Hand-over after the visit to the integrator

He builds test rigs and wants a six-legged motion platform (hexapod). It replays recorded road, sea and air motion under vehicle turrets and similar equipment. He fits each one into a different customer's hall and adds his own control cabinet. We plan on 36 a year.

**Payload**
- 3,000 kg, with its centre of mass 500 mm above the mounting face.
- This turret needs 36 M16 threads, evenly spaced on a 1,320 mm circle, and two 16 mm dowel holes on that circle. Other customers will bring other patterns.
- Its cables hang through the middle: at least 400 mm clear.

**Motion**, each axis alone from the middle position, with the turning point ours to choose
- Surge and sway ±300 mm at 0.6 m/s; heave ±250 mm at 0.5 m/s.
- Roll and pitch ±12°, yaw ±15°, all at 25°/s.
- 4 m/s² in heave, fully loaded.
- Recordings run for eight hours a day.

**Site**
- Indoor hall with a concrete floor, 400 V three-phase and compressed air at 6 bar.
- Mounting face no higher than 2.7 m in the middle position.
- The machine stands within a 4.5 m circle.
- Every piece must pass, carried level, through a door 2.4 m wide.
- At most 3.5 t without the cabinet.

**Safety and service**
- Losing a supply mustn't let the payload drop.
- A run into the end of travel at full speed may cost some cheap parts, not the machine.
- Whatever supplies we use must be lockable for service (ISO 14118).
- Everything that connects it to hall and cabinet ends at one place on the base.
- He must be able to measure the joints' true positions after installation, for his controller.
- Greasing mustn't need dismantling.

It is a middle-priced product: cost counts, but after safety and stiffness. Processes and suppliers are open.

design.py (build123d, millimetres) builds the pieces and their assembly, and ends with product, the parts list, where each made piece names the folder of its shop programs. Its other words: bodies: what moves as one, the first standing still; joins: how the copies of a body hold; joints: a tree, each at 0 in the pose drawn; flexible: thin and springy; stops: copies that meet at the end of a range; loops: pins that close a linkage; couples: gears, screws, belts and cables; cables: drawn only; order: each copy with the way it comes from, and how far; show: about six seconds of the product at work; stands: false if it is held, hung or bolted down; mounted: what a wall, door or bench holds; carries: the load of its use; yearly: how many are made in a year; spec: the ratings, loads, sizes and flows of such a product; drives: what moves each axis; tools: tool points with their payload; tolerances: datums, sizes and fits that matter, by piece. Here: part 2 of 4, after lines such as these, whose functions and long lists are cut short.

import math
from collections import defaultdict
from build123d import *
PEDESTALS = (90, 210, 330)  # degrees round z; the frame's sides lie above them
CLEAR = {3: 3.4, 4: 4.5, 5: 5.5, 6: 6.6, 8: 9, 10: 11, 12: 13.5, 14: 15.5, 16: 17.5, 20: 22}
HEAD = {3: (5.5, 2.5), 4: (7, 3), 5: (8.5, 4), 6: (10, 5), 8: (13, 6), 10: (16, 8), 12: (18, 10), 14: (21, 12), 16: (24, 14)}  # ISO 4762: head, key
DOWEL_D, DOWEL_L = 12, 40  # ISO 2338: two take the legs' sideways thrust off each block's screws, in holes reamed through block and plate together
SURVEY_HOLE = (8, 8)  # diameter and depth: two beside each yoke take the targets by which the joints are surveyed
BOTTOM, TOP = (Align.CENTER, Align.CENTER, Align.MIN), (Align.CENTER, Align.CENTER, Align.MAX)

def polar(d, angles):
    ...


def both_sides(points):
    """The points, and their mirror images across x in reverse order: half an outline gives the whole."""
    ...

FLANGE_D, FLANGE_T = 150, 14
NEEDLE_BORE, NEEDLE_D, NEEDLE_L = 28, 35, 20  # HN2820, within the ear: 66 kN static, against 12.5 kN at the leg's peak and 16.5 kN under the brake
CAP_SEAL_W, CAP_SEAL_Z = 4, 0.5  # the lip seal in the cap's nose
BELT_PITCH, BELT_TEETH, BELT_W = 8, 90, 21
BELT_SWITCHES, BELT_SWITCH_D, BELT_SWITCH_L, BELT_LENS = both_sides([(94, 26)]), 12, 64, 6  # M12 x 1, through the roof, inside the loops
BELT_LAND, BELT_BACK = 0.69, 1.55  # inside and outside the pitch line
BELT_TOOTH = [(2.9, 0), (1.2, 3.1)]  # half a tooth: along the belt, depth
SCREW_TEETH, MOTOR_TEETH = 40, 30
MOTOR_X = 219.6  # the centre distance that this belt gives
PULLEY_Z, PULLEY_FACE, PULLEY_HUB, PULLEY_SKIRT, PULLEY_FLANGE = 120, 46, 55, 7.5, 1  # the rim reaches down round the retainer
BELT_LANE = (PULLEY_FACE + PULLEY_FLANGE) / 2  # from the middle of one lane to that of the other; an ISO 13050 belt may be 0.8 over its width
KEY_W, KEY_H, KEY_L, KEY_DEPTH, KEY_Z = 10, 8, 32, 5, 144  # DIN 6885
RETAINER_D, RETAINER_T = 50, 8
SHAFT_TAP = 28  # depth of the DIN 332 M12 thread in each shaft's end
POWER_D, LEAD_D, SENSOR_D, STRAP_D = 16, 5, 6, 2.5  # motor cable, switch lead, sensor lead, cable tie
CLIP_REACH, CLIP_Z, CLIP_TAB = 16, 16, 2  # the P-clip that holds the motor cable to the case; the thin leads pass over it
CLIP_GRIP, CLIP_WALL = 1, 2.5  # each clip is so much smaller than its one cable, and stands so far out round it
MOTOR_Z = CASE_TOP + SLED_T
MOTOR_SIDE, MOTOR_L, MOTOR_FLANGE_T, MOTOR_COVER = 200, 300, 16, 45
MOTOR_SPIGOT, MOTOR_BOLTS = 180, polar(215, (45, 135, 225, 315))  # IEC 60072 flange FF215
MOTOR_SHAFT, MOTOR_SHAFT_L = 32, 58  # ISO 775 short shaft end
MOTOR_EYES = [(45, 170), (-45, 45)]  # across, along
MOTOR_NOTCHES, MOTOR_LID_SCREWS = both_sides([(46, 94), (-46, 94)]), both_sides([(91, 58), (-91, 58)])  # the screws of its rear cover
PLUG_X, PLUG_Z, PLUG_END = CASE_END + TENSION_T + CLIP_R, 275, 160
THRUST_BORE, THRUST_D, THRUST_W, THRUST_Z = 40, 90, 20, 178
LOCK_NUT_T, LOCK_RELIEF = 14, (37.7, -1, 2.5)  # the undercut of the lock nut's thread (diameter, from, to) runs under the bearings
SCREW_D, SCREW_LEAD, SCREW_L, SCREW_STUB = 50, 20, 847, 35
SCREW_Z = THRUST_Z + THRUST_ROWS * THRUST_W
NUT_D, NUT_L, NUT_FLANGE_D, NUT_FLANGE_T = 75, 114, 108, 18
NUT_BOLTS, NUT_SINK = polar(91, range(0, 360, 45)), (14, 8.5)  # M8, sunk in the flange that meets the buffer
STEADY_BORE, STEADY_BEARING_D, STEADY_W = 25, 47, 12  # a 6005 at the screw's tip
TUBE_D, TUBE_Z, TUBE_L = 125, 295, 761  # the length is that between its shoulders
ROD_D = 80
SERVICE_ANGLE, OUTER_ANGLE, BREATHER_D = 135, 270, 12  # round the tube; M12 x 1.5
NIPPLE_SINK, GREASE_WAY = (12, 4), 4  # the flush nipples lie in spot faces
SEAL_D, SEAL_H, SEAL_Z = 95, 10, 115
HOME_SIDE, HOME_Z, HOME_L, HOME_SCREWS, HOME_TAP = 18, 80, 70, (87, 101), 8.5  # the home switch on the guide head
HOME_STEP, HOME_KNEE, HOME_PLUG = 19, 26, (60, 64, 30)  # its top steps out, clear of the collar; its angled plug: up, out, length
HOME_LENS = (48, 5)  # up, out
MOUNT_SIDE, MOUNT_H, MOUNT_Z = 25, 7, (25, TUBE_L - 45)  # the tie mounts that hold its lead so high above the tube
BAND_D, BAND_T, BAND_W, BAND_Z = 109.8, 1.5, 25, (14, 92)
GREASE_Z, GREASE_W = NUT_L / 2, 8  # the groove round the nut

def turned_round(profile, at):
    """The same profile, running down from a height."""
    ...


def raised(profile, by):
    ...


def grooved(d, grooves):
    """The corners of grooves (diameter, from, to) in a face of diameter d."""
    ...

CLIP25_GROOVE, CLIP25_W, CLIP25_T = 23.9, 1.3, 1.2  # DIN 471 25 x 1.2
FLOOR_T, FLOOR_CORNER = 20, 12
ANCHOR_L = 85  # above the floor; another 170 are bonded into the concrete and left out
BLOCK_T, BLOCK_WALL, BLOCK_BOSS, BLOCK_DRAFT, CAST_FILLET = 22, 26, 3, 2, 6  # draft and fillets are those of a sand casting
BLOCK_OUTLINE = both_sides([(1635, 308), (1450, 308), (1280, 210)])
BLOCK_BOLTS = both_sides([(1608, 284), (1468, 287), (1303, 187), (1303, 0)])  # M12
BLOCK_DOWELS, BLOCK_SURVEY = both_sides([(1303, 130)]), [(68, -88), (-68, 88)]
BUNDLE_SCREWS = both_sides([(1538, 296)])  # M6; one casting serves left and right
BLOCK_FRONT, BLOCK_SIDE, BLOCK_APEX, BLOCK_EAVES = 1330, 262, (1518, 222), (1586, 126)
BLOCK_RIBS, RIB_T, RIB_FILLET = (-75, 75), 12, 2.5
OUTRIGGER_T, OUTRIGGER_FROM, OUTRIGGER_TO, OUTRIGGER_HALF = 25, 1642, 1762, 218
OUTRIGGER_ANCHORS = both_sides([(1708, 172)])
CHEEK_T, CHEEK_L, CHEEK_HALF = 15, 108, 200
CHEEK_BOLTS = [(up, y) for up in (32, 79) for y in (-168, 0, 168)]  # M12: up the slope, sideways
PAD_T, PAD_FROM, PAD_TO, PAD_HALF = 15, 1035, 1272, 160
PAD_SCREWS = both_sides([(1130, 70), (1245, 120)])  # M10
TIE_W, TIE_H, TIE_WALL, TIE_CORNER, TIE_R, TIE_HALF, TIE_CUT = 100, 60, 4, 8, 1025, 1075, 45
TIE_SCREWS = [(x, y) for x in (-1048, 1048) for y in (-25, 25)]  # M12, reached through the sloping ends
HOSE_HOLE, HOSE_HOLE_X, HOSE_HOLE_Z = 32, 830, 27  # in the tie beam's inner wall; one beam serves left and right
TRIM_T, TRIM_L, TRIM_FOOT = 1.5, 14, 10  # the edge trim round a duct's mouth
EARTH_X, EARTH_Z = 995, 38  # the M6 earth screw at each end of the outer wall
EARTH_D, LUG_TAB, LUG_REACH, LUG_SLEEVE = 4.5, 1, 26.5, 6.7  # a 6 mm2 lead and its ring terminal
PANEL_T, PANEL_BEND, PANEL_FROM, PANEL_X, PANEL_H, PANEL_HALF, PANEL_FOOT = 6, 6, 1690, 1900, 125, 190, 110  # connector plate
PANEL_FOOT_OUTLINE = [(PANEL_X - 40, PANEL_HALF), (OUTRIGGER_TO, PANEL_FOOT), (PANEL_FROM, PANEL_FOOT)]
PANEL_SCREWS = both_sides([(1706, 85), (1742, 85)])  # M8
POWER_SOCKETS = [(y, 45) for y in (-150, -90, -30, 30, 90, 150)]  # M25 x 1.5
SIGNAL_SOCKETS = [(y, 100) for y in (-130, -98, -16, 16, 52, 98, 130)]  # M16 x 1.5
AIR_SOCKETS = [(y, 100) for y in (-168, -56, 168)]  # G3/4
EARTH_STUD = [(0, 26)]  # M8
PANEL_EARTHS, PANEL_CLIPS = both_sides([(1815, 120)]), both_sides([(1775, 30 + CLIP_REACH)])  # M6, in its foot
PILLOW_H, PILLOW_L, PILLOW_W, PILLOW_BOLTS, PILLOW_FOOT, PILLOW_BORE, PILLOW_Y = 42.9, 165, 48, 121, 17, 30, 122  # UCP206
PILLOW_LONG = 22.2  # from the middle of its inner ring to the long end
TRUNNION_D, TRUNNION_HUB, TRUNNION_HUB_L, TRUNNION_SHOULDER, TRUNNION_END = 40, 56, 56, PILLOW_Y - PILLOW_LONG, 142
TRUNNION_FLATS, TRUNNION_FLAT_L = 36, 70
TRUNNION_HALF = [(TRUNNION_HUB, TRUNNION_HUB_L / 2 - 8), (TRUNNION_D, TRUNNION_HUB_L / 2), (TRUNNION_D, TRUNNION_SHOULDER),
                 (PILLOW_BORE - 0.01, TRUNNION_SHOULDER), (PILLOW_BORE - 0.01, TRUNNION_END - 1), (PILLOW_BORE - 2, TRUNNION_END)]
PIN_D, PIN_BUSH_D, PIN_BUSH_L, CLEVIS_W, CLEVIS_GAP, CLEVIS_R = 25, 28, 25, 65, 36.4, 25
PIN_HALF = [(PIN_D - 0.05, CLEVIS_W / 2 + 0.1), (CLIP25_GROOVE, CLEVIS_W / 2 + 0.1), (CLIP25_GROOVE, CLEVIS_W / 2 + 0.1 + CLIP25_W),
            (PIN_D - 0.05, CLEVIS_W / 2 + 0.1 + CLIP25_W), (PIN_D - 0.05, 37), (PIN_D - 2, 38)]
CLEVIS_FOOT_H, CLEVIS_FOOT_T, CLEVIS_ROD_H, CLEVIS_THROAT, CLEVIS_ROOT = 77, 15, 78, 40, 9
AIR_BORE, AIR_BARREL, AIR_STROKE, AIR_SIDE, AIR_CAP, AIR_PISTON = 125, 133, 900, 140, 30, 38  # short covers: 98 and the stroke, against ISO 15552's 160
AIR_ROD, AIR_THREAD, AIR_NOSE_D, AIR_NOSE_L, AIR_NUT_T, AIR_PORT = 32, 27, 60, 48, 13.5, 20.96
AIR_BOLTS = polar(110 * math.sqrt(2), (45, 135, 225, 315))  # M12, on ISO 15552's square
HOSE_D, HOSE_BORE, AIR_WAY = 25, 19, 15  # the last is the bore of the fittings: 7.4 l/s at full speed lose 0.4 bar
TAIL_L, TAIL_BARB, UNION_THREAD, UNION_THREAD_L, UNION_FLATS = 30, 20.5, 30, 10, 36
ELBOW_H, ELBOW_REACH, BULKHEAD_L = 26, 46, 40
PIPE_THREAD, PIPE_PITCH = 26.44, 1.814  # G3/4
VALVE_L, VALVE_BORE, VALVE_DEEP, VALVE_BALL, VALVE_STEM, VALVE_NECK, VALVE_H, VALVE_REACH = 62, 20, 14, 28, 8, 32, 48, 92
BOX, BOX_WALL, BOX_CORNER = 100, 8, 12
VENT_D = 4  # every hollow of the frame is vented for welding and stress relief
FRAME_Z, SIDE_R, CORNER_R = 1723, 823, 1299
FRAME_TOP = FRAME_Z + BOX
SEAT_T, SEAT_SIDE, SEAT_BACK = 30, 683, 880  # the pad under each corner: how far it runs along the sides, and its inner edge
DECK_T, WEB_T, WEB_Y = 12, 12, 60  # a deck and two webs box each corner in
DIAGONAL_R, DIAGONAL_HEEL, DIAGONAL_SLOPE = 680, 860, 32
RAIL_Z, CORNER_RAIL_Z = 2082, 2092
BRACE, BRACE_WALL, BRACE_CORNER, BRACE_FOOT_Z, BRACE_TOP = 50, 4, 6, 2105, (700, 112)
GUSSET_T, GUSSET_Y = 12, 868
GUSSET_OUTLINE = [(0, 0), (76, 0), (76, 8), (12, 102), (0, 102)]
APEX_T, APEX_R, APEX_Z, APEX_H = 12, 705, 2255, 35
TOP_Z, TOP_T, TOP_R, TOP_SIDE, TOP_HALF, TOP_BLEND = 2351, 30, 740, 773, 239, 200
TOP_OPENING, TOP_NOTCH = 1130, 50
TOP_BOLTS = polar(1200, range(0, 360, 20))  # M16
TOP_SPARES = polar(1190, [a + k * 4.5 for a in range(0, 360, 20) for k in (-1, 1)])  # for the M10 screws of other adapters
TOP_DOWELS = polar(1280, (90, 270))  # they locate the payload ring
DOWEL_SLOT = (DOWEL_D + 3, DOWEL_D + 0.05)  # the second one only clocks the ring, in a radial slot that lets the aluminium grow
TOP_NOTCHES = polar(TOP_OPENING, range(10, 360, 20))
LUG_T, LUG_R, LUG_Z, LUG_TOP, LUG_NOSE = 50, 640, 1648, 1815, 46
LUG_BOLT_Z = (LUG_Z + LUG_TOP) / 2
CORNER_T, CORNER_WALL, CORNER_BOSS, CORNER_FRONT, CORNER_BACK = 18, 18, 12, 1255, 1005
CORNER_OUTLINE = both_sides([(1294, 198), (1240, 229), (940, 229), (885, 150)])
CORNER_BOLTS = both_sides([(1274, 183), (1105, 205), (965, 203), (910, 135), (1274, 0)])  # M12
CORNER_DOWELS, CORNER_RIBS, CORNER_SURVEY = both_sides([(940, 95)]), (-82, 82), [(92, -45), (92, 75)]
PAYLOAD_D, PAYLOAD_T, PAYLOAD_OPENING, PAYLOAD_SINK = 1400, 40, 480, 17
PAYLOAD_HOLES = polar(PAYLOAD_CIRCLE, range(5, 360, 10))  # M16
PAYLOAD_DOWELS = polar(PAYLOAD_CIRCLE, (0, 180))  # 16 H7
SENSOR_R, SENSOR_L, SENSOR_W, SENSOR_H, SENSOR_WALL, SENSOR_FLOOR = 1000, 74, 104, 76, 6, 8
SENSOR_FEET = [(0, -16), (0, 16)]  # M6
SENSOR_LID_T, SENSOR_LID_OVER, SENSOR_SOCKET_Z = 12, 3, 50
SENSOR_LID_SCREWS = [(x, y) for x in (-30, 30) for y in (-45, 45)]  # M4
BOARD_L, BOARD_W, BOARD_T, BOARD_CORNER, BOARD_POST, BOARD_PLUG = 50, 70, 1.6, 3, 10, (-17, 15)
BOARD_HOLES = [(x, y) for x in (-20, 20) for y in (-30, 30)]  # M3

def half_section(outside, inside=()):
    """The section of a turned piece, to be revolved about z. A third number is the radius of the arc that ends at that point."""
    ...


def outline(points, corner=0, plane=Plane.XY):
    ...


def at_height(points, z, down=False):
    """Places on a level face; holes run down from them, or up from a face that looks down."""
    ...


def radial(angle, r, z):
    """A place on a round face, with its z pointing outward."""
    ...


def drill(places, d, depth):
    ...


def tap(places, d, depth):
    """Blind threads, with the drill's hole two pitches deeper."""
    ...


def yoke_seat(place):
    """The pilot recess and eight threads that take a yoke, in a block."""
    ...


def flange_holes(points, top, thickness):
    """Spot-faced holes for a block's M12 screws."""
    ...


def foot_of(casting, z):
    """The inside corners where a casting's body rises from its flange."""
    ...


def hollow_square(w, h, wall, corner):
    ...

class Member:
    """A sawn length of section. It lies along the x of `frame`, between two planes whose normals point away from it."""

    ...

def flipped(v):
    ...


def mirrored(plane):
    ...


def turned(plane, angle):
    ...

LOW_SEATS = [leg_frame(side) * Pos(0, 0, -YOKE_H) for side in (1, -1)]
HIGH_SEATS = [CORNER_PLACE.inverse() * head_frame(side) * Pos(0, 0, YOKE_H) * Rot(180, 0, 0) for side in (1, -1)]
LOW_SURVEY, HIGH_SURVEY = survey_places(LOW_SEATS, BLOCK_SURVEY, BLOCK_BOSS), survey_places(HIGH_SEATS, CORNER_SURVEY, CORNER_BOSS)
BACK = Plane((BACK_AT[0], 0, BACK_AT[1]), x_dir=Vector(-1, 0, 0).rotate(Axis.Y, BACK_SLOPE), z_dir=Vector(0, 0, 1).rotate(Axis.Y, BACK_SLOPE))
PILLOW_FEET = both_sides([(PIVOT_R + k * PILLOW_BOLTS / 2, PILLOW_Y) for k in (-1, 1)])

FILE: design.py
def wedge(faces, z, inset=0, over=0):
    """What lies above height z and behind all these planes, each moved in by `inset`."""
    with BuildPart() as solid:
        with Locations((1300, 0, z - over)):
            Box(1000, 1000, 400, align=BOTTOM)
        for face in faces:
            split(bisect_by=face.offset(-inset), keep=Keep.BOTTOM)
    return solid.part


def hollow(faces, z, wall):
    """The room under a casting's faces."""
    with BuildPart() as room:
        add(wedge(faces, z, wall, over=30))
        fillet([e for e in room.edges() if e.bounding_box().max.Z > z], CAST_FILLET)
    return room.part


def rib(x0, x1, z0, z1, y):
    """A triangular rib whose foot runs from x0 to x1 and whose top is over x0."""
    with BuildPart() as web:
        with BuildSketch(Plane.XY.offset(z0)):
            with Locations(((x0 + x1) / 2, y)):
                Rectangle(abs(x1 - x0), RIB_T + 3)
        with BuildSketch(Plane.XY.offset(z1)):
            with Locations((x0, y)):
                Rectangle(2, RIB_T - 3)
        loft()
    return web.part


def bosses(seats, height, stock):
    with Locations(*[seat * Pos(0, 0, -height) for seat in seats]):
        Cone(FLANGE_D / 2 + height, FLANGE_D / 2 - stock, height + stock, align=BOTTOM)


def pedestal_faces():
    top = FLOOR_T + BLOCK_T
    side = Plane((0, BLOCK_SIDE, top), z_dir=(0, 1, 0.4))
    roof = Plane((BLOCK_APEX[0], 0, BLOCK_APEX[1]), z_dir=(BLOCK_APEX[1] - BLOCK_EAVES[1], 0, BLOCK_EAVES[0] - BLOCK_APEX[0]))
    return [*(Plane(seat).offset(-BLOCK_BOSS) for seat in LOW_SEATS), side, mirrored(side), roof, Plane((BLOCK_FRONT, 0, top), z_dir=(-1, 0, 0.1))]


def pedestal_room():
    return hollow([*pedestal_faces(), BACK], FLOOR_T, BLOCK_WALL)


def pedestal_body(stock=0):
    """A pyramid on a flange; `stock` is left under it, on its bosses and on its back."""
    top, faces = FLOOR_T + BLOCK_T, pedestal_faces()
    with BuildPart() as block:
        extrude(outline(BLOCK_OUTLINE, FLOOR_CORNER, Plane.XY.offset(FLOOR_T - stock)), BLOCK_T + stock, taper=BLOCK_DRAFT)
        add(wedge([*faces, BACK.offset(stock)], top))
        split(bisect_by=BACK.offset(stock), keep=Keep.BOTTOM)
        fillet(foot_of(block, top), CAST_FILLET)
        bosses(LOW_SEATS, BLOCK_BOSS, stock)
        for y in BLOCK_RIBS:
            add(rib(BLOCK_FRONT + 8, BLOCK_FRONT - 40, top, top + 30, y))
            fillet(block.edges(Select.NEW), RIB_FILLET)
    return block.part


def make_pedestal_block():
    with BuildPart() as block:
        add(pedestal_body())
        add(pedestal_room(), mode=Mode.SUBTRACT)
        for seat, places in zip(LOW_SEATS, LOW_SURVEY):
            yoke_seat(seat)
            drill(places, *SURVEY_HOLE)
        flange_holes(BLOCK_BOLTS, FLOOR_T + BLOCK_T, BLOCK_T)
        drill(at_height(BLOCK_DOWELS, FLOOR_T + BLOCK_T), DOWEL_D, BLOCK_T)
        drill(at_height(BUNDLE_SCREWS, FLOOR_T + BLOCK_T), 6, BLOCK_T)
        tap([BACK.location * p for p in at_height(CHEEK_BOLTS, 0)], 12, 18)
    return block.part


def make_outrigger_foot():
    with BuildPart() as foot:
        extrude(outline(both_sides([(OUTRIGGER_TO, OUTRIGGER_HALF), (OUTRIGGER_FROM, OUTRIGGER_HALF)]), FLOOR_CORNER), OUTRIGGER_T)
        drill(at_height(OUTRIGGER_ANCHORS, OUTRIGGER_T), CLEAR[20], OUTRIGGER_T)
        drill(at_height(PANEL_SCREWS, OUTRIGGER_T), 8, OUTRIGGER_T)
    return foot.part


CHEEK = Member(BACK.offset(CHEEK_T / 2), Plane((0, 0, OUTRIGGER_T), z_dir=(0, 0, -1)), Plane(BACK.origin + BACK.x_dir * CHEEK_L, z_dir=BACK.x_dir))


def make_outrigger_cheek():
    with BuildPart() as cheek:
        CHEEK.saw(outline(both_sides([(CHEEK_HALF, CHEEK_T / 2), (-CHEEK_HALF, CHEEK_T / 2)]), plane=Plane.YZ))
        drill(at_height(CHEEK_BOLTS, CHEEK_T / 2), CLEAR[12], CHEEK_T)
    return cheek.part


def make_cylinder_pad():
    with BuildPart() as pad:
        extrude(outline(both_sides([(PAD_TO, PAD_HALF), (PAD_FROM, PAD_HALF)]), FLOOR_CORNER), PAD_T)
        drill(at_height(PAD_SCREWS, PAD_T), CLEAR[10], PAD_T)
        drill(at_height(PILLOW_FEET, PAD_T), 14, PAD_T)
    return pad.part


TIE = Member(Plane.XY.offset(TIE_H / 2), *[Plane((k * TIE_HALF, 0, 0), z_dir=(k, 0, math.tan(math.radians(TIE_CUT)))) for k in (-1, 1)])
TIE_HOLES = at_height(TIE_SCREWS, TIE_WALL - TIE_H / 2)
TIE_HOSE_HOLES = [Pos(k * HOSE_HOLE_X, TIE_W / 2, HOSE_HOLE_Z - TIE_H / 2) * Rot(-90, 0, 0) for k in (-1, 1)]
TIE_EARTHS = {k: Pos(k * EARTH_X, -TIE_W / 2, EARTH_Z - TIE_H / 2) * Rot(90, 0, 90 - 90 * k) for k in (-1, 1)}  # x points to the nearer end


def make_tie_beam():
    with BuildPart() as beam:
        TIE.saw(hollow_square(TIE_W, TIE_H, TIE_WALL, TIE_CORNER))
        drill(TIE_HOLES, CLEAR[12], TIE_WALL)
        drill(TIE_HOSE_HOLES, HOSE_HOLE, TIE_WALL)
        drill(TIE_EARTHS.values(), 6, TIE_WALL)
    return beam.part


def on_panel(points):
    return [Pos(PANEL_X, y, z) * Rot(0, 90, 0) for y, z in points]


def make_connector_plate():
    with BuildPart() as plate:
        with BuildSketch(Plane.XZ) as side:
            back = PANEL_X - PANEL_T
            Polygon((PANEL_FROM, 0), (PANEL_X, 0), (PANEL_X, PANEL_H), (back, PANEL_H), (back, PANEL_T), (PANEL_FROM, PANEL_T), align=None)
            for x, z, radius in ((PANEL_X, 0, PANEL_BEND + PANEL_T), (back, PANEL_T, PANEL_BEND)):
                fillet(side.vertices().sort_by_distance((x, z))[0], radius)
        extrude(amount=PANEL_HALF, both=True)
        extrude(outline(both_sides([(PANEL_X, PANEL_HALF), *PANEL_FOOT_OUTLINE])), PANEL_H, mode=Mode.INTERSECT)
        drill(at_height(PANEL_SCREWS, PANEL_T), CLEAR[8], PANEL_T)
        drill(at_height(PANEL_EARTHS + PANEL_CLIPS, PANEL_T), 6, PANEL_T)
        drill(on_panel(POWER_SOCKETS), 25, PANEL_T)
        drill(on_panel(AIR_SOCKETS), PIPE_THREAD, PANEL_T)
        drill(on_panel(SIGNAL_SOCKETS), 16, PANEL_T)
        drill(on_panel(EARTH_STUD), 8, PANEL_T)
    return plate.part


# ================================================================ the support cylinder's pivots
def symmetric(half):
    return turned_round(half, 0) + half


def make_trunnion():  # z through the pillow blocks, x through the clevis pin
    with BuildPart() as shaft:
        revolve(half_section(symmetric(TRUNNION_HALF)), Axis.Z)
        with Locations(*[radial(a, TRUNNION_FLATS / 2, 0) for a in (0, 180)]):
            Box(TRUNNION_FLAT_L, TRUNNION_HUB, TRUNNION_HUB, align=BOTTOM, mode=Mode.SUBTRACT)
        drill([radial(0, TRUNNION_FLATS / 2, 0)], PIN_BUSH_D, TRUNNION_FLATS)
    return shaft.part


def make_pivot_pin():
    with BuildPart() as pin:
        revolve(half_section(symmetric(PIN_HALF)), Axis.Z)
    return pin.part


def clevis_side(height):
    with BuildSketch(Plane.YZ) as side:
        Circle(CLEVIS_R)
        Rectangle(2 * CLEVIS_R, height, align=(Align.CENTER, Align.MIN))
    return side.sketch


def fork(height, throat, root=0):
    """Two ears round a pin along x at the origin, joined from `throat` up to `height`."""
    extrude(clevis_side(height), CLEVIS_W / 2, both=True)
    gap = [(-CLEVIS_GAP / 2, -2 * CLEVIS_R), (CLEVIS_GAP / 2, -2 * CLEVIS_R), (CLEVIS_GAP / 2, throat), (-CLEVIS_GAP / 2, throat)]
    extrude(outline(gap, root, Plane.XZ), CLEVIS_R, both=True, mode=Mode.SUBTRACT)
    drill([radial(0, CLEVIS_W / 2, 0)], PIN_D, CLEVIS_W)


def make_foot_clevis():
    with BuildPart() as clevis:
        fork(CLEVIS_FOOT_H - CLEVIS_FOOT_T, CLEVIS_FOOT_H - CLEVIS_FOOT_T)
        with BuildSketch(Plane.XY.offset(CLEVIS_FOOT_H)):
            RectangleRounded(AIR_SIDE, AIR_SIDE, 15)
        extrude(amount=-CLEVIS_FOOT_T)
        drill(at_height(AIR_BOLTS, CLEVIS_FOOT_H), CLEAR[12], CLEVIS_FOOT_T)
        drill([Pos(0, 0, CLEVIS_FOOT_H)], AIR_NOSE_D, 5)  # ISO 15552 centring collar
    return clevis.part


def make_rod_clevis():
    with BuildPart() as clevis:
        fork(CLEVIS_ROD_H, CLEVIS_THROAT, CLEVIS_ROOT)
        drill([Pos(0, 0, CLEVIS_ROD_H)], AIR_THREAD, CLEVIS_ROD_H - CLEVIS_THROAT + CLEVIS_ROOT)
    return clevis.part


# ================================================================ moving frame
def in_corner(r, s):
    """A point of the side that lies 60 degrees clockwise of a corner, in that corner's coordinates, mirrored to +y."""
    p = Vector(r, s).rotate(Axis.Z, -60)
    return (p.X, -p.Y)


def vertex(side_r, corner_r):
    """Where a line along the side meets a line along the corner, in the corner's coordinates."""
    return (corner_r, (side_r - corner_r / 2) / math.sin(math.radians(60)))


def along_y(r, z, slope=0):
    return Plane((r, 0, z), x_dir=(0, 1, 0), z_dir=Vector(0, 0, 1).rotate(Axis.Y, slope))


VERTEX = vertex(SIDE_R, CORNER_R)
MITRE = Plane((*VERTEX, 0), z_dir=Vector(0, 1, 0).rotate(Axis.Z, 30))  # between a corner beam and the side beam on its +y
SIDE_MITRE = turned(Plane(MITRE.origin, z_dir=-MITRE.z_dir), -60)

CORNER_BEAM = Member(along_y(CORNER_R - BOX / 2, FRAME_Z + BOX / 2), mirrored(MITRE), MITRE)
SIDE_BEAM = Member(along_y(SIDE_R - BOX / 2, FRAME_Z + BOX / 2), SIDE_MITRE, mirrored(SIDE_MITRE))

RISE = Vector(0, -1, 0).rotate(Axis.X, -DIAGONAL_SLOPE)  # the diagonal on a side's +y
UNDER_DIAGONAL = Plane((DIAGONAL_R, DIAGONAL_HEEL, FRAME_TOP), x_dir=RISE, z_dir=Vector(0, 0, 1).rotate(Axis.X, -DIAGONAL_SLOPE))
ON_FRAME, UNDER_TOP = Plane((0, 0, FRAME_TOP), z_dir=(0, 0, -1)), Plane.XY.offset(TOP_Z)
DIAGONAL = Member(UNDER_DIAGONAL.offset(BOX / 2), ON_FRAME, UNDER_TOP)
SIDE_RAIL = Member(along_y(DIAGONAL_R, RAIL_Z), mirrored(UNDER_DIAGONAL), UNDER_DIAGONAL)


def diagonal_y(z, across):
    """How far to the side a diagonal is at height z: `across` is 0 on its lower face and BOX on its upper one."""
    slope = math.radians(DIAGONAL_SLOPE)
    return DIAGONAL_HEEL + across / math.sin(slope) - (z - FRAME_TOP) / math.tan(slope)


INNER_R = DIAGONAL_R - BOX / 2
INNER_FACE = turned(Plane.YZ.offset(INNER_R), 60)  # of the diagonal on a corner's +y
VEE_SLOPE = math.degrees(math.atan(math.tan(math.radians(DIAGONAL_SLOPE)) / math.sin(math.radians(60))))
CORNER_RAIL = Member(along_y(in_corner(INNER_R, diagonal_y(CORNER_RAIL_Z, BOX))[0], CORNER_RAIL_Z, VEE_SLOPE).offset(-BOX / 2), mirrored(INNER_FACE), INNER_FACE)


def brace(side):
    foot = Vector(*in_corner(INNER_R, diagonal_y(BRACE_FOOT_Z, BOX / 2)), BRACE_FOOT_Z)
    way = (Vector(*BRACE_TOP, TOP_Z) - foot).normalized()
    square = way.cross(Vector(*in_corner(0, RISE.Y), RISE.Z))  # its section lines up with the diagonal
    if side > 0:
        return Member(Plane(foot, x_dir=way, z_dir=square), INNER_FACE, UNDER_TOP)
    return Member(Plane(flipped(foot), x_dir=flipped(way), z_dir=flipped(square)), mirrored(INNER_FACE), UNDER_TOP)


LEFT_BRACE, RIGHT_BRACE = brace(-1), brace(1)


def on_wall(x, turn, side=BOX):
    """A place so far along a member, in the middle of the wall that lies so many degrees round from its top."""
    return Rot(turn, 0, 0) * Pos(x, 0, side / 2)


INNER_VENT = on_wall(0, -90)  # of rails and corner beams; the side beams breathe through their mitres
DIAGONAL_VENT = on_wall((RAIL_Z - FRAME_TOP) / RISE.Z, 180)  # into the side rail
BRACE_VENT = on_wall(3 * BRACE, 0, BRACE)


def box_member(member, vents=(), side=BOX, wall=BOX_WALL, corner=BOX_CORNER):
    with BuildPart() as tube:
        member.saw(hollow_square(side, side, wall, corner))
        if vents:
            drill(vents, VENT_D, wall)
    return tube.part


def make_side_beam():
    return box_member(SIDE_BEAM)


def make_corner_beam():
    return box_member(CORNER_BEAM, [INNER_VENT])


def make_diagonal():
    return box_member(DIAGONAL, [DIAGONAL_VENT])


def make_side_rail():
    return box_member(SIDE_RAIL, [INNER_VENT])


def make_corner_rail():
    return box_member(CORNER_RAIL, [INNER_VENT])


def make_left_brace():
    return box_member(LEFT_BRACE, [BRACE_VENT], BRACE, BRACE_WALL, BRACE_CORNER)


def make_right_brace():
    return box_member(RIGHT_BRACE, [BRACE_VENT], BRACE, BRACE_WALL, BRACE_CORNER)


SEAT_HEEL = (SEAT_BACK, in_corner((SEAT_BACK - SEAT_SIDE * math.sin(math.radians(60))) * 2, SEAT_SIDE)[1])


def make_corner_pad():
    with BuildPart() as pad:
        extrude(outline(both_sides([VERTEX, in_corner(SIDE_R, SEAT_SIDE), SEAT_HEEL])), SEAT_T)
        drill(at_height(CORNER_BOLTS, SEAT_T), 12, SEAT_T)
        drill(at_height(CORNER_DOWELS, SEAT_T), DOWEL_D, SEAT_T)
    return pad.part


def make_corner_deck():
    with BuildPart() as deck:
        extrude(outline(both_sides([vertex(SIDE_R - BOX, CORNER_R - BOX), in_corner(SIDE_R - BOX, SEAT_SIDE), SEAT_HEEL])), DECK_T)
        drill(at_height([(SENSOR_R + x, y) for x, y in SENSOR_FEET], DECK_T), 6, DECK_T)
    return deck.part


def make_corner_web():
    with BuildPart() as web:
        extrude(outline([(SEAT_BACK + 10, 0), (CORNER_R - BOX, 0), (CORNER_R - BOX, BOX - DECK_T), (SEAT_BACK + 10, BOX - DECK_T)]), WEB_T)
    return web.part


def make_gusset():
    with BuildPart() as gusset:
        extrude(outline(GUSSET_OUTLINE), GUSSET_T)
    return gusset.part


def make_apex_tie():
    low, high = diagonal_y(APEX_Z, 0), diagonal_y(APEX_Z + APEX_H, 0)
    with BuildPart() as tie:
        extrude(outline([(-low, 0), (low, 0), (high, APEX_H), (-high, APEX_H)]), APEX_T)
    return tie.part


def top_outline():
    ears = [tuple(Vector(TOP_SIDE, k * TOP_HALF).rotate(Axis.Z, a))[:2] for a in PEDESTALS for k in (-1, 1)]
    with BuildSketch() as flat:
        Circle(TOP_R)
        add(outline(ears))
        fillet([v for v in flat.vertices() if abs(v.center().length - TOP_R) < 0.1 and abs(v.Y) > 1], TOP_BLEND)
        fillet([v for v in flat.vertices() if v.center().length > TOP_SIDE + 20], 15)
        Circle(TOP_OPENING / 2, mode=Mode.SUBTRACT)
        with Locations(*TOP_NOTCHES):
            Circle(TOP_NOTCH / 2, mode=Mode.SUBTRACT)
    return flat.sketch


def make_top_plate():
    with BuildPart() as plate:
        extrude(top_outline(), TOP_T)
        drill(at_height(TOP_BOLTS, TOP_T), CLEAR[16], TOP_T)
        drill(at_height(TOP_SPARES, TOP_T), CLEAR[10], TOP_T)
        drill(at_height(TOP_DOWELS, TOP_T), DOWEL_D, TOP_T)
    return plate.part


LUG_OUTLINE = [(LUG_R, LUG_Z), (SIDE_R - LUG_NOSE, LUG_Z), (SIDE_R, LUG_Z + LUG_NOSE), (SIDE_R, FRAME_Z), (SIDE_R - BOX, FRAME_Z), (SIDE_R - BOX, LUG_TOP),
               (LUG_R, LUG_TOP)]
LUG_HOLES = [Pos(LUG_R, LUG_BOLT_Z + k * PILLOW_BOLTS / 2, LUG_T / 2) * Rot(0, -90, 0) for k in (-1, 1)]


def make_cylinder_lug():  # x outward, y up
    with BuildPart() as lug:
        extrude(outline(LUG_OUTLINE), LUG_T)
        tap(LUG_HOLES, 14, 24)
    return lug.part


def corner_faces():
    return [*(Plane(seat).offset(-CORNER_BOSS) for seat in HIGH_SEATS), Plane((CORNER_FRONT, 0, CORNER_T), z_dir=(1, 0, 0.2)),
            Plane((CORNER_BACK, 0, CORNER_T), z_dir=(-1, 0, 0.1))]


def corner_room():
    return hollow(corner_faces(), 0, CORNER_WALL)


def corner_body(stock=0):
    """A V on a flange, with a boss for each yoke; `stock` is left under it and on the bosses."""
    with BuildPart() as block:
        extrude(outline(CORNER_OUTLINE, FLOOR_CORNER, Plane.XY.offset(-stock)), CORNER_T + stock, taper=BLOCK_DRAFT)
        add(wedge(corner_faces(), CORNER_T))
        fillet(foot_of(block, CORNER_T), CAST_FILLET)
        bosses(HIGH_SEATS, CORNER_BOSS, stock)
        for y in CORNER_RIBS:
            add(rib(CORNER_FRONT - 16, CORNER_FRONT + 34, CORNER_T, CORNER_T + 70, y))
            fillet(block.edges(Select.NEW), RIB_FILLET)
    return block.part


def make_corner_block():
    with BuildPart() as block:
        add(corner_body())
        add(corner_room(), mode=Mode.SUBTRACT)
        for seat, places in zip(HIGH_SEATS, HIGH_SURVEY):
            yoke_seat(seat)
            drill(places, *SURVEY_HOLE)
        flange_holes(CORNER_BOLTS, CORNER_T, CORNER_T)
        drill(at_height(CORNER_DOWELS, CORNER_T), DOWEL_D, CORNER_T)
    return block.part


def dowel_slot():
    with BuildSketch() as slot:
        with Locations(TOP_DOWELS[1]):
            SlotOverall(*DOWEL_SLOT, rotation=90)
    return slot.sketch


def make_payload_ring():
    with BuildPart() as ring:
        with BuildSketch():
            Circle(PAYLOAD_D / 2)
            Circle(PAYLOAD_OPENING / 2, mode=Mode.SUBTRACT)
        extrude(amount=PAYLOAD_T)
        drill(at_height(TOP_BOLTS, PAYLOAD_T), CLEAR[16], PAYLOAD_T)
        drill(at_height(TOP_BOLTS, PAYLOAD_T), 26, PAYLOAD_SINK)
        tap(at_height(PAYLOAD_HOLES, PAYLOAD_T), 16, 28)
        drill(at_height(PAYLOAD_DOWELS, PAYLOAD_T), 16, PAYLOAD_T)
        drill(at_height(TOP_DOWELS[:1], PAYLOAD_T), DOWEL_D, PAYLOAD_T)
        extrude(dowel_slot(), PAYLOAD_T, mode=Mode.SUBTRACT)
    return ring.part


def sensor_room():
    with BuildSketch(Plane.XY.offset(SENSOR_FLOOR)) as room:
        RectangleRounded(SENSOR_L - 2 * SENSOR_WALL, SENSOR_W - 2 * SENSOR_WALL, 16)
    return room.sketch


SENSOR_SOCKET = radial(180, SENSOR_L / 2, SENSOR_SOCKET_Z)


def make_sensor_box():
    with BuildPart() as box:
        with BuildSketch():
            RectangleRounded(SENSOR_L, SENSOR_W, 6)
        extrude(amount=SENSOR_H)
        extrude(sensor_room(), SENSOR_H, mode=Mode.SUBTRACT)
        drill(at_height(SENSOR_FEET, SENSOR_FLOOR), CLEAR[6], SENSOR_FLOOR)
        drill(at_height(BOARD_HOLES, SENSOR_FLOOR), 3, SENSOR_FLOOR)
        tap(at_height(SENSOR_LID_SCREWS, SENSOR_H), 4, 11)
        drill([SENSOR_SOCKET], 16, SENSOR_WALL)
    return box.part


def make_sensor_lid():
    with BuildPart() as lid:
        with BuildSketch():
            RectangleRounded(SENSOR_L + 2 * SENSOR_LID_OVER, SENSOR_W + 2 * SENSOR_LID_OVER, 9)
        extrude(amount=SENSOR_LID_T)
        fillet(lid.edges().group_by(Axis.Z)[-1], 4)
        drill(at_height(SENSOR_LID_SCREWS, SENSOR_LID_T), CLEAR[4], SENSOR_LID_T)
        drill(at_height(SENSOR_LID_SCREWS, SENSOR_LID_T), 8, 4.5)
    return lid.part


def make_sensor_board():
    with BuildPart() as board:
        with BuildSketch():
            RectangleRounded(BOARD_L, BOARD_W, BOARD_CORNER)
            with Locations(*BOARD_HOLES):
                Circle(1.6, mode=Mode.SUBTRACT)
        extrude(amount=BOARD_T)
    return board.part


# ================================================================ bought parts
def hexagon(across, z, height, mode=Mode.ADD):
    with BuildSketch(Plane.XY.offset(z)) as flats:
        RegularPolygon(across / 2, 6, major_radius=False)
    extrude(flats.sketch, height, mode=mode)


def round_part(outside, inside=()):
    with BuildPart() as part:
        revolve(half_section(outside, inside), Axis.Z)
    return part.part


def sleeve(outside, bore, length):
    return round_part([(outside, 0), (outside, length)], [(bore, 0), (bore, length)])


def make_cap_screw(d, length):
    head, key = HEAD[d]
    with BuildPart() as screw:
        revolve(half_section([(d, -length), (d, 0), (head, 0), (head, 0.9 * d), (head - 0.2 * d, d)]), Axis.Z)
        hexagon(key, 0.45 * d, d, Mode.SUBTRACT)
    return screw.part


def make_yoke_bolt():  # M12 x 30
    with BuildPart() as bolt:
        hexagon(18, 0, 7.5)
        Cylinder(6, 30, align=TOP)
    return bolt.part


def make_earth_screw():  # M6 x 8; the teeth under its flange aren't drawn
    with BuildPart() as screw:
        revolve(half_section([(6, -8), (6, 0), (13.6, 0), (13.6, 1.2), (10, 1.2), (5, 3.3, 6)]), Axis.Z)
        hexagon(4, 1, 3, Mode.SUBTRACT)
    return screw.part


def make_button_screw():  # M6 x 12
    with BuildPart() as screw:
        revolve(half_section([(6, -12), (6, 0), (10.5, 0), (10.5, 0.5), (5, 3.3, 5)]), Axis.Z)
        hexagon(4, 1, 3, Mode.SUBTRACT)
    return screw.part


def make_countersunk_screw():  # M12 x 30
    with BuildPart() as screw:
        revolve(half_section([(12, -30), (12, -7.45), (26.9, 0)]), Axis.Z)
        hexagon(8, -4.3, 5, Mode.SUBTRACT)
    return screw.part


def make_set_screw(d, length, tip=None):
    """`tip` is the diameter and height of a brass pad."""
    end = (tip[1] if tip else 0) - length
    with BuildPart() as screw:
        revolve(half_section([(0.85 * d, end), (d, end + 0.075 * d), (d, 0)]), Axis.Z)
        if tip:
            Cylinder(tip[0] / 2, length, align=TOP)
        hexagon(d / 2, -0.45 * d, d, Mode.SUBTRACT)
    return screw.part


def make_nut(d, across, height, flange=0):
    with BuildPart() as nut:
        hexagon(across, 0, height)
        revolve(half_section([(across, 0), (1.16 * across, 0.05 * across), (1.16 * across, height - 0.05 * across), (across, height)]), Axis.Z, mode=Mode.INTERSECT)
        if flange:
            Cylinder(flange / 2, 2, align=BOTTOM)
        drill([Pos(0, 0, height)], d, height)
    return nut.part


def make_anchor():
    return round_part([(20, -ANCHOR_L), (20, -1.5), (17, 0)])


def make_dowel():
    return round_part([(DOWEL_D - 2.4, 0), (DOWEL_D, 1.2), (DOWEL_D, DOWEL_L - 1.2), (DOWEL_D - 2.4, DOWEL_L)])


def make_circlip(outside, bore, thick, off, lugs):
    """The ring thins toward its gap, on -y; `lugs` is the radius of its plier holes."""
    with BuildPart() as ring:
        with BuildSketch():
            with Locations((0, max(off, 0))):
                Circle(outside / 2)
            with Locations((0, min(off, 0))):
                Circle(bore / 2, mode=Mode.SUBTRACT)
            eyes = polar(2 * lugs, (-107, -73))
            with Locations(*eyes):
                Circle(2.2)
                Circle(1, mode=Mode.SUBTRACT)
            Rectangle(4.5, outside, align=(Align.CENTER, Align.MAX), mode=Mode.SUBTRACT)
        extrude(amount=thick)
    return ring.part


def make_key():
    with BuildPart() as key:
        with BuildSketch():
            SlotOverall(KEY_L, KEY_W)
        extrude(amount=KEY_H)
    return key.part


def key_seat(shaft, z):
    """The floor of a shaft's keyway, on its +x side."""
    return radial(0, shaft / 2 - KEY_DEPTH, z)


def keyed_end(shaft, tip, z):
    """Cuts the keyway and the M12 thread in a shaft end that points down."""
    with Locations(key_seat(shaft, z)):
        add(make_key(), mode=Mode.SUBTRACT)
    drill(at_height([(0, 0)], tip, down=True), 12, SHAFT_TAP)


def pitch_radius(teeth):
    return teeth * BELT_PITCH / (2 * math.pi)


BELT_LEAN = math.asin((pitch_radius(SCREW_TEETH) - pitch_radius(MOTOR_TEETH)) / MOTOR_X)
BELT_RUN = MOTOR_X * math.cos(BELT_LEAN)


def on_belt(s, h):
    """The point that lies s along the belt, clockwise from where it leaves the screw's pulley, and h outside the pitch line."""
    r1, r2, lean = pitch_radius(SCREW_TEETH), pitch_radius(MOTOR_TEETH), BELT_LEAN
    wrap = r2 * (math.pi - 2 * lean)
    if s < BELT_RUN:
        return (r1 + h) * math.sin(lean) + s * math.cos(lean), (r1 + h) * math.cos(lean) - s * math.sin(lean)
    if s < BELT_RUN + wrap:
        turn = math.pi / 2 - lean - (s - BELT_RUN) / r2
        return MOTOR_X + (r2 + h) * math.cos(turn), (r2 + h) * math.sin(turn)
    s -= BELT_RUN + wrap
    if s < BELT_RUN:
        return MOTOR_X + (r2 + h) * math.sin(lean) - s * math.cos(lean), -(r2 + h) * math.cos(lean) - s * math.sin(lean)
    turn = lean - math.pi / 2 - (s - BELT_RUN) / r1
    return (r1 + h) * math.cos(turn), (r1 + h) * math.sin(turn)


def make_belt():
    tooth = [(-u, depth) for u, depth in BELT_TOOTH] + BELT_TOOTH[::-1]
    with BuildPart() as belt:
        with BuildSketch():
            with BuildLine():
                a, b = on_belt(0, BELT_BACK), on_belt(BELT_RUN, BELT_BACK)
                Line(a, b)
                ThreePointArc(b, (MOTOR_X + pitch_radius(MOTOR_TEETH) + BELT_BACK, 0), (b[0], -b[1]))
                Line((b[0], -b[1]), (a[0], -a[1]))
                ThreePointArc((a[0], -a[1]), (-pitch_radius(SCREW_TEETH) - BELT_BACK, 0), a)
            make_face()
            add(outline([on_belt((k + 0.5) * BELT_PITCH + u, -BELT_LAND - depth) for k in range(BELT_TEETH) for u, depth in tooth]), mode=Mode.SUBTRACT)
        extrude(amount=BELT_W / 2, both=True)
    return belt.part


def make_pulley(teeth, bore, length, flanges):
    """Its first groove lies on +x."""
    r = pitch_radius(teeth) - BELT_LAND
    with BuildPart() as pulley:
        with BuildSketch(Plane.XY.offset(-PULLEY_SKIRT)):
            Circle(r)
            with PolarLocations(r, teeth):
                add(outline(both_sides([(0.5, 3.3), (-3.4, 1.5)])), mode=Mode.SUBTRACT)
        extrude(amount=PULLEY_FACE)
        Cylinder(PULLEY_HUB / 2, length, align=BOTTOM)
        if flanges:
            with Locations(*[(0, 0, k * BELT_LANE - PULLEY_SKIRT - PULLEY_FLANGE) for k in range(3)]):
                Cylinder(r + 4, PULLEY_FLANGE, align=BOTTOM)
        drill([Location()], RETAINER_D + 1, PULLEY_SKIRT + PULLEY_FLANGE)
        drill([Pos(0, 0, length)], bore, length)
        Box(bore / 2 + KEY_H - KEY_DEPTH + 0.3, KEY_W, length, align=(Align.MIN, Align.CENTER, Align.MIN), mode=Mode.SUBTRACT)
    return pulley.part


# the turns that set a groove of each pulley on a tooth of the belt
SCREW_PHASE = 90 - math.degrees(BELT_LEAN) + 180 / SCREW_TEETH
MOTOR_PHASE = 90 - math.degrees(BELT_LEAN) + (BELT_RUN / BELT_PITCH - 0.5) % 1 * 360 / MOTOR_TEETH
STUB_TOP = THRUST_Z - LOCK_NUT_T - 2  # where the screw's pulley bears on its shoulder
SCREW_TIP = PULLEY_Z + 1 - SCREW_Z


def make_ball_screw():  # the ball track is left plain
    tip, stub = SCREW_TIP, STUB_TOP - SCREW_Z
    clip, undercut = SCREW_L + STEADY_W, raised(grooved(THRUST_BORE, [LOCK_RELIEF]), THRUST_Z - SCREW_Z)
    with BuildPart() as screw:
        revolve(half_section([(SCREW_STUB - 2, tip), (SCREW_STUB, tip + 1), (SCREW_STUB, stub), (THRUST_BORE, stub), *undercut,
                              (THRUST_BORE, 0), (SCREW_D, 0), (SCREW_D, SCREW_L - 5), (31, SCREW_L - 5), (31, SCREW_L),
                              (STEADY_BORE, SCREW_L), (STEADY_BORE, clip), (CLIP25_GROOVE, clip), (CLIP25_GROOVE, clip + CLIP25_W),
                              (STEADY_BORE, clip + CLIP25_W), (STEADY_BORE, clip + 4), (STEADY_BORE - 2, clip + 5)]), Axis.Z)
        keyed_end(SCREW_STUB, tip, KEY_Z - SCREW_Z)
    return screw.part


def make_ball_nut():  # preloaded by an offset in its lead; a groove and a hole lead the grease to the balls
    body, low, high = NUT_D - 0.03, GREASE_Z - GREASE_W / 2, GREASE_Z + GREASE_W / 2
    with BuildPart() as nut:
        revolve(half_section([(NUT_FLANGE_D, -NUT_FLANGE_T), (NUT_FLANGE_D, 0), (body, 0), (body, low), (body - 3, low), (body - 3, high), (body, high),
                              (body, NUT_L - 2), (body - 4, NUT_L)],
                             [(SCREW_D + 0.1, -NUT_FLANGE_T), (SCREW_D + 0.1, NUT_L)]), Axis.Z)
        drill(at_height(NUT_BOLTS, 0), CLEAR[8], NUT_FLANGE_T)
        drill(at_height(NUT_BOLTS, -NUT_FLANGE_T, down=True), *NUT_SINK)
        drill([radial(180, NUT_D / 2, GREASE_Z)], GREASE_WAY, NUT_D / 2)
    return nut.part


def make_lock_nut():  # it bears the screw's pull at the lower stop; its locking insert isn't drawn
    with BuildPart() as nut:
        revolve(half_section([(50, 0), (58, 2), (58, LOCK_NUT_T)], [(THRUST_BORE, 0), (THRUST_BORE, LOCK_NUT_T)]), Axis.Z)
        with PolarLocations(29, 4):
            Box(5, 6, 20, mode=Mode.SUBTRACT)
    return nut.part


def make_wear_band():
    with BuildPart() as band:
        revolve(half_section([(BAND_D, 0), (BAND_D, BAND_W)], [(BAND_D - 2 * BAND_T, 0), (BAND_D - 2 * BAND_T, BAND_W)]), Axis.Z)
        Box(BAND_D, 3, BAND_W, align=(Align.MIN, Align.CENTER, Align.MIN), mode=Mode.SUBTRACT)
    return band.part


def make_rod_seal():  # drawn as fitted: free, its lips stand 0.8 further out
    return round_part([(SEAL_D, 0), (SEAL_D, SEAL_H)], [(SEAL_D - 4, 0), (SEAL_D - 7.5, 6), (ROD_D + 4, 0), (ROD_D, 0), (ROD_D, SEAL_H)])


def make_cap_seal():  # its lip points outward, so that fresh grease drives the old out
    rim, lip = NEEDLE_D + 0.1, NEEDLE_BORE - 0.1
    return round_part([(rim, 0), (rim, CAP_SEAL_W)], [(NEEDLE_D - 2, 0), (NEEDLE_D - 3, 2.5), (NEEDLE_BORE + 2, 0), (lip, 0), (lip, 1), (NEEDLE_BORE + 1.5, CAP_SEAL_W)])


MOTOR_ROOM, MOTOR_STATOR, MOTOR_ROTOR = 164, (45, 195), 96  # the motor's inside
MOTOR_WALL, MOTOR_BRAKE, MOTOR_ENCODER = (222, 234), 32, 20


def motor_section(cut):
    half = MOTOR_SIDE / 2
    return outline(both_sides([(half, half - cut), (half - cut, half), (cut - half, half), (-half, half - cut)]), 5)


def on_motor_face(y, z):
    return Pos(MOTOR_SIDE / 2, y, z) * Rot(0, 90, 0)


def make_motor_housing():
    seam = MOTOR_L - MOTOR_COVER
    with BuildPart() as motor:
        extrude(motor_section(42), MOTOR_L)
        chamfer(motor.edges().group_by(Axis.Z)[-1], 2)
        with Locations(*at_height(polar(236, range(45, 360, 90)), 0)):  # flutes for the flange screws
            Cylinder(24, seam, align=BOTTOM, mode=Mode.SUBTRACT)
        with BuildSketch(Plane.XY.offset(seam)):  # the rear cover's seam
            Rectangle(2 * MOTOR_SIDE, 2 * MOTOR_SIDE)
            add(scale(motor_section(42), 0.99, mode=Mode.PRIVATE), mode=Mode.SUBTRACT)
        extrude(amount=1.5, mode=Mode.SUBTRACT)
        with Locations(*at_height(MOTOR_NOTCHES, seam + 8)):
            Box(14, 14, 20, align=BOTTOM, mode=Mode.SUBTRACT)
            Cylinder(4.25, 5, align=BOTTOM)
        with Locations(*at_height(MOTOR_LID_SCREWS, MOTOR_L)):
            add(round_part([(7.5, 0), (7.5, 0.5), (3, 2.2, 4)]))
        with BuildSketch():
            RectangleRounded(MOTOR_SIDE, MOTOR_SIDE, 16)
        extrude(amount=MOTOR_FLANGE_T)
        Cylinder(MOTOR_SPIGOT / 2 - 0.02, 4, align=TOP)
        drill(at_height(MOTOR_BOLTS, MOTOR_FLANGE_T), CLEAR[12], MOTOR_FLANGE_T)
        revolve(half_section([(80, -4), (80, 2), (50.1, 2), (50.1, 24), (MOTOR_ROOM, 24), (MOTOR_ROOM, MOTOR_WALL[0]), (40.1, MOTOR_WALL[0]),
                              (40.1, MOTOR_WALL[1]), (MOTOR_ROOM, MOTOR_WALL[1]), (MOTOR_ROOM, MOTOR_L - 6)]), Axis.Z, mode=Mode.SUBTRACT)
        drill([on_motor_face(*eye) for eye in MOTOR_EYES], 8, 15)
        drill([on_motor_face(0, PLUG_Z)], 20, 20)
    return motor.part


def make_motor_stator():
    low, high = MOTOR_STATOR
    return round_part([(145, low - 17), (145, low), (MOTOR_ROOM, low), (MOTOR_ROOM, high), (145, high), (145, high + 17)],
                      [(108, low - 17), (108, low), (MOTOR_ROTOR + 2, low), (MOTOR_ROTOR + 2, high), (108, high), (108, high + 17)])


def make_motor_rotor():
    tip, (low, high), end = -MOTOR_SHAFT_L, MOTOR_STATOR, MOTOR_WALL[1] + MOTOR_BRAKE
    with BuildPart() as rotor:
        revolve(half_section([(MOTOR_SHAFT - 2, tip), (MOTOR_SHAFT, tip + 1), (MOTOR_SHAFT, 0), (50, 0), (50, 24.1), (60, 24.1),
                              (60, low), (MOTOR_ROTOR, low), (MOTOR_ROTOR, high), (52, high), (52, MOTOR_WALL[0] - 0.1),
                              (40, MOTOR_WALL[0] - 0.1), (40, end - 1), (12, end - 1), (12, end + MOTOR_ENCODER - 4)]), Axis.Z)
        keyed_end(MOTOR_SHAFT, tip, KEY_Z - MOTOR_Z)
    return rotor.part


def make_motor_plug():  # angled socket with the cable's plug on it; origin on the motor's face, z outward, x toward the flange
    high, long = PLUG_X - MOTOR_X - MOTOR_SIDE / 2, PLUG_Z - PLUG_END
    with BuildPart() as plug:
        Box(28, 28, 3, align=BOTTOM)
        Cylinder(11, high, align=BOTTOM)
        Cylinder(9.9, 10, align=TOP)
        with Locations(Pos(0, 0, high) * Rot(0, 90, 0)):
            add(round_part([(20, -13), (25, -10), (25, 32), (29, 32), (29, 52), (26, 52), (26, long - 22), (23, long - 20), (23, long)]))
    return plug.part


def make_eye_bolt():  # DIN 580 M8
    with BuildPart() as bolt:
        revolve(half_section([(8, -13), (8, 0), (20, 0), (20, 2.7), (4, 6)]), Axis.Z)
        with Locations(Location((0, 0, 18), (90, 0, 0))):
            Torus(14, 4)
    return bolt.part


def make_p_clip(cable, reach, band=15, hole=6.4):  # DIN 3016, along y, with its screw at x = reach; band and liner are one solid
    r = cable / 2 + CLIP_WALL
    with BuildPart() as clip:
        with BuildSketch(Plane.XZ):
            with Locations((0, r)):
                Circle(r)
            Rectangle(reach + band / 2, CLIP_TAB, align=(Align.MIN, Align.MIN))
            with Locations((0, r)):
                Circle((cable - CLIP_GRIP) / 2, mode=Mode.SUBTRACT)
        extrude(amount=band / 2, both=True)
        drill([Pos(reach, 0, CLIP_TAB)], hole, CLIP_TAB)
    return clip.part


def make_limit_switch():  # M8 x 1, with its nut; it is set 1 from the piston
    with BuildPart() as switch:
        revolve(half_section([(8, -7), (8, 12), (11, 12), (11, 20)]), Axis.Z)
        hexagon(13, 0, 4)
    return switch.part


def make_home_switch():  # z outward, -x up the leg; it looks at the collar from its shoulder
    (shoulder, lens), (up, out, long), top = HOME_LENS, HOME_PLUG, HOME_STEP + HOME_SIDE
    side = [(0, 0), (0, HOME_SIDE), (-HOME_KNEE, HOME_SIDE), (-HOME_KNEE - HOME_STEP, top), (-HOME_L, top), (-HOME_L, HOME_STEP), (-shoulder, HOME_STEP), (-shoulder, 0)]
    with BuildPart() as switch:
        extrude(outline(side, plane=Plane.XZ), HOME_SIDE / 2, both=True)
        chamfer(switch.edges().filter_by(Axis.Y, reverse=True), 1)
        drill([Pos(HOME_Z - z, 0, HOME_SIDE) for z in HOME_SCREWS], CLEAR[4], HOME_SIDE)
        drill([radial(180, shoulder, lens)], 7, 0.5)
        with Locations((-up, 0, 0)):
            add(round_part([(13, top), (13, top + 3), (8, top + 3), (8, out - 13), (10, out - 13), (10, out + 3), (7, out + 5)]))
        with Locations(radial(0, -up, out)):
            add(round_part([(8, 0), (8, long - 12), (LEAD_D + 1, long)]))
    return switch.part


def make_belt_switch():  # its lens lies at z = 0, and looks along +x
    with BuildPart() as switch:
        revolve(half_section(raised([(BELT_SWITCH_D - 1, 0), (BELT_SWITCH_D, 0.5), (BELT_SWITCH_D, BELT_SWITCH_L - 4), (8, BELT_SWITCH_L)], -BELT_LENS)), Axis.Z)
        drill([radial(0, BELT_SWITCH_D / 2, 0)], 7, 1.5)
    return switch.part


def make_tie_mount():  # on the tube, which runs along x; mount and tie are one solid
    with BuildPart() as mount:
        with BuildSketch(Plane.XY.offset(-2)):
            RectangleRounded(MOUNT_SIDE, MOUNT_SIDE, 2)
        extrude(amount=4)
        Box(12, 12, MOUNT_H - LEAD_D / 2 - 0.2, align=BOTTOM)
        with Locations(radial(0, 0, MOUNT_H)):
            Cylinder(LEAD_D / 2 + 1.2, 4.8)
            Cylinder(LEAD_D / 2, 4.8, mode=Mode.SUBTRACT)
        with Locations(radial(0, 0, -TUBE_D / 2)):
            Cylinder(TUBE_D / 2, 2 * MOUNT_SIDE, mode=Mode.SUBTRACT)
    return mount.part


def make_grease_nipple():  # DIN 3405 A M6; its ball is drawn shut
    with BuildPart() as nipple:
        hexagon(7, 0, 3)
        Cylinder(3, 6.5, align=TOP)
        revolve(half_section([(2, 1.5), (6, 3)]), Axis.Z, mode=Mode.SUBTRACT)
        drill([Location()], 2.5, 6.5)
    return nipple.part


def make_angled_nipple():  # DIN 71412 C M6; the head points to +x
    with BuildPart() as nipple:
        hexagon(9, 0, 12.5)
        Cylinder(3, 5.5, align=TOP)
        with Locations(radial(0, 0, 8)):
            add(round_part([(4.9, 0), (4.9, 7.3), (6.5, 8.3), (6.5, 9.4), (3.2, 12)]))
        drill([Pos(0, 0, 8)], 2.5, 13.5)
    return nipple.part


def make_breather():  # a low plug; its porous floor is drawn solid
    with BuildPart() as plug:
        revolve(half_section([(BREATHER_D, -6.5), (BREATHER_D, 0), (15, 0), (15, 1.5), (13, 2.5)]), Axis.Z)
        hexagon(8, -4.5, 7, Mode.SUBTRACT)
    return plug.part


def hose_tail():
    """The thread for a union nut, from z = 0, and two barbs beyond it."""
    barbs = [p for z in (TAIL_L - 14, TAIL_L - 7) for p in ((HOSE_BORE, z), (TAIL_BARB, z))]
    return round_part([(UNION_THREAD, 0), (UNION_THREAD, UNION_THREAD_L), (HOSE_BORE, UNION_THREAD_L), *barbs, (HOSE_BORE - 0.5, TAIL_L)])


BULKHEAD_TAIL, ELBOW_TAIL = Pos(0, 0, TAIL_L - PANEL_T - BULKHEAD_L) * Rot(180, 0, 0), Pos(0, ELBOW_REACH - TAIL_L, ELBOW_H) * Rot(-90, 0, 0)


def make_union_nut():  # its throat squeezes the hose's wall from 3 to 2.25 over the barbs
    with BuildPart() as nut:
        hexagon(UNION_FLATS, 0, UNION_THREAD_L + 4)
        revolve(half_section([(UNION_FLATS - 2, 0), (UNION_FLATS - 2, TAIL_L - 10), (HOSE_D + 4, TAIL_L)]), Axis.Z)
        revolve(half_section([(UNION_THREAD, 0), (UNION_THREAD, UNION_THREAD_L + 3), (HOSE_D, TAIL_L - 14), (HOSE_D, TAIL_L - 1), (HOSE_D + 2, TAIL_L)]), Axis.Z,
                mode=Mode.SUBTRACT)
    return nut.part

def make_air_bulkhead():  # screwed through the plate from behind, before the hose goes on
    front = VALVE_DEEP - 1
    with BuildPart() as fitting:
        hexagon(32, -PANEL_T, -8)
        revolve(half_section([(PIPE_THREAD, BULKHEAD_TAIL.position.Z), (PIPE_THREAD, front)]), Axis.Z)
        with Locations(BULKHEAD_TAIL):
            add(hose_tail())
        drill([Pos(0, 0, front)], AIR_WAY, front + PANEL_T + BULKHEAD_L)
    return fitting.part


VALVE_PORTS = [radial(a, VALVE_L / 2, 0) for a in (0, 180)]


def make_valve_body():  # the air flows toward -x
    with BuildPart() as body:
        with Locations(Rot(0, 90, 0)):
            Cylinder(VALVE_BALL / 2 + 2.5, VALVE_L - 2 * VALVE_DEEP - 1)
        with BuildSketch(*[Plane(port) for port in VALVE_PORTS]):
            RegularPolygon(16, 6, major_radius=False)
        extrude(amount=-VALVE_DEEP - 1)
        Cylinder(VALVE_STEM / 2 + 3.5, VALVE_NECK, align=BOTTOM)
        drill(VALVE_PORTS, PIPE_THREAD, VALVE_DEEP)
        drill(VALVE_PORTS[:1], VALVE_BORE, VALVE_L)
        Sphere(VALVE_BALL / 2 + 0.05, mode=Mode.SUBTRACT)
        drill([Pos(0, 0, VALVE_NECK)], VALVE_STEM + 0.05, VALVE_NECK)
        drill([radial(90, VALVE_BALL, 0)], 4, VALVE_BALL)  # the vent
    return body.part


def make_valve_handle():  # drawn open; shut, the ball's side hole joins the cylinder to the vent
    low, high = VALVE_NECK + 0.05, VALVE_H - 3
    with BuildPart() as handle:
        Sphere(VALVE_BALL / 2)
        Cylinder(VALVE_STEM / 2, low + 8, align=BOTTOM)
        drill(VALVE_PORTS[:1], VALVE_BORE, VALVE_L)
        drill([radial(270, VALVE_BALL, 0)], 4, VALVE_BALL)
        lever = [(-8, low), (12, low), (26, high), (VALVE_REACH, high), (VALVE_REACH, VALVE_H), (25, VALVE_H), (11, low + 3), (-8, low + 3)]
        extrude(outline(lever, plane=Plane.XZ), 8, both=True)
        hexagon(13, low + 3, 4)
    return handle.part


def make_edge_trim():  # on the tie beam's +x end
    mouth = TIE.ends[1]
    with BuildPart() as trim:
        extrude(hollow_square(TIE_W + 2 * TRIM_T, TIE_H + 2 * TRIM_T, TIE_WALL + 2 * TRIM_T, TIE_CORNER + TRIM_T), TIE_HALF)
        split(bisect_by=mouth.offset(TRIM_T), keep=Keep.BOTTOM)
        split(bisect_by=mouth.offset(TRIM_T - TRIM_L))
        split(bisect_by=Plane.XY.offset(TRIM_FOOT - TIE_H / 2))
        add(make_tie_beam(), mode=Mode.SUBTRACT)
    return trim.part


def make_earth_lug():  # the lead leaves along +x
    with BuildPart() as lug:
        Cylinder(6, LUG_TAB, align=BOTTOM)
        Box(LUG_REACH - 8, 5, LUG_TAB, align=(Align.MIN, Align.CENTER, Align.MIN))
        with Locations(radial(0, LUG_REACH, LUG_SLEEVE / 2 + 0.1)):
            Cylinder(LUG_SLEEVE / 2, 13.5, align=TOP)
        drill([Pos(0, 0, LUG_TAB)], 6.4, LUG_TAB)
    return lug.part


def make_socket(thread, across, front, back):
    """A panel connector, screwed in from its front; a gland in its back grips the cable."""
    with BuildPart() as socket:
        revolve(half_section([(thread - 3, -back), (thread - 3, -10), (thread, -10), (thread, 0), (thread - 2, 0), (thread - 2, front)]), Axis.Z)
        hexagon(across, 0, 5)
        drill([Pos(0, 0, front)], thread - 6, front - 4)
    return socket.part


def make_grommet():  # its groove lies under z = 0
    barb, lip, bore, tip = HOSE_HOLE + 2, HOSE_HOLE + 6, HOSE_D + 2, -TIE_WALL - 5
    return round_part([(HOSE_HOLE - 1, tip), (barb, -TIE_WALL - 1.5), (barb, -TIE_WALL), (HOSE_HOLE, -TIE_WALL), (HOSE_HOLE, 0), (lip, 0), (lip - 2, 2.5)],
                      [(bore, tip), (bore, 2.5)])


def make_board_post():  # M3 standoff
    with BuildPart() as post:
        hexagon(5.5, 0, BOARD_POST)
        Cylinder(1.5, 6, align=TOP)
        drill([Pos(0, 0, BOARD_POST)], 3, 7)
    return post.part


PILLOW_RIM = 39.7
GRUBS = [radial(a, (PILLOW_BORE - 0.01) / 2 + 6, 3.5 - PILLOW_LONG) for a in (30, 150)]  # the tops of its two M6 grub screws
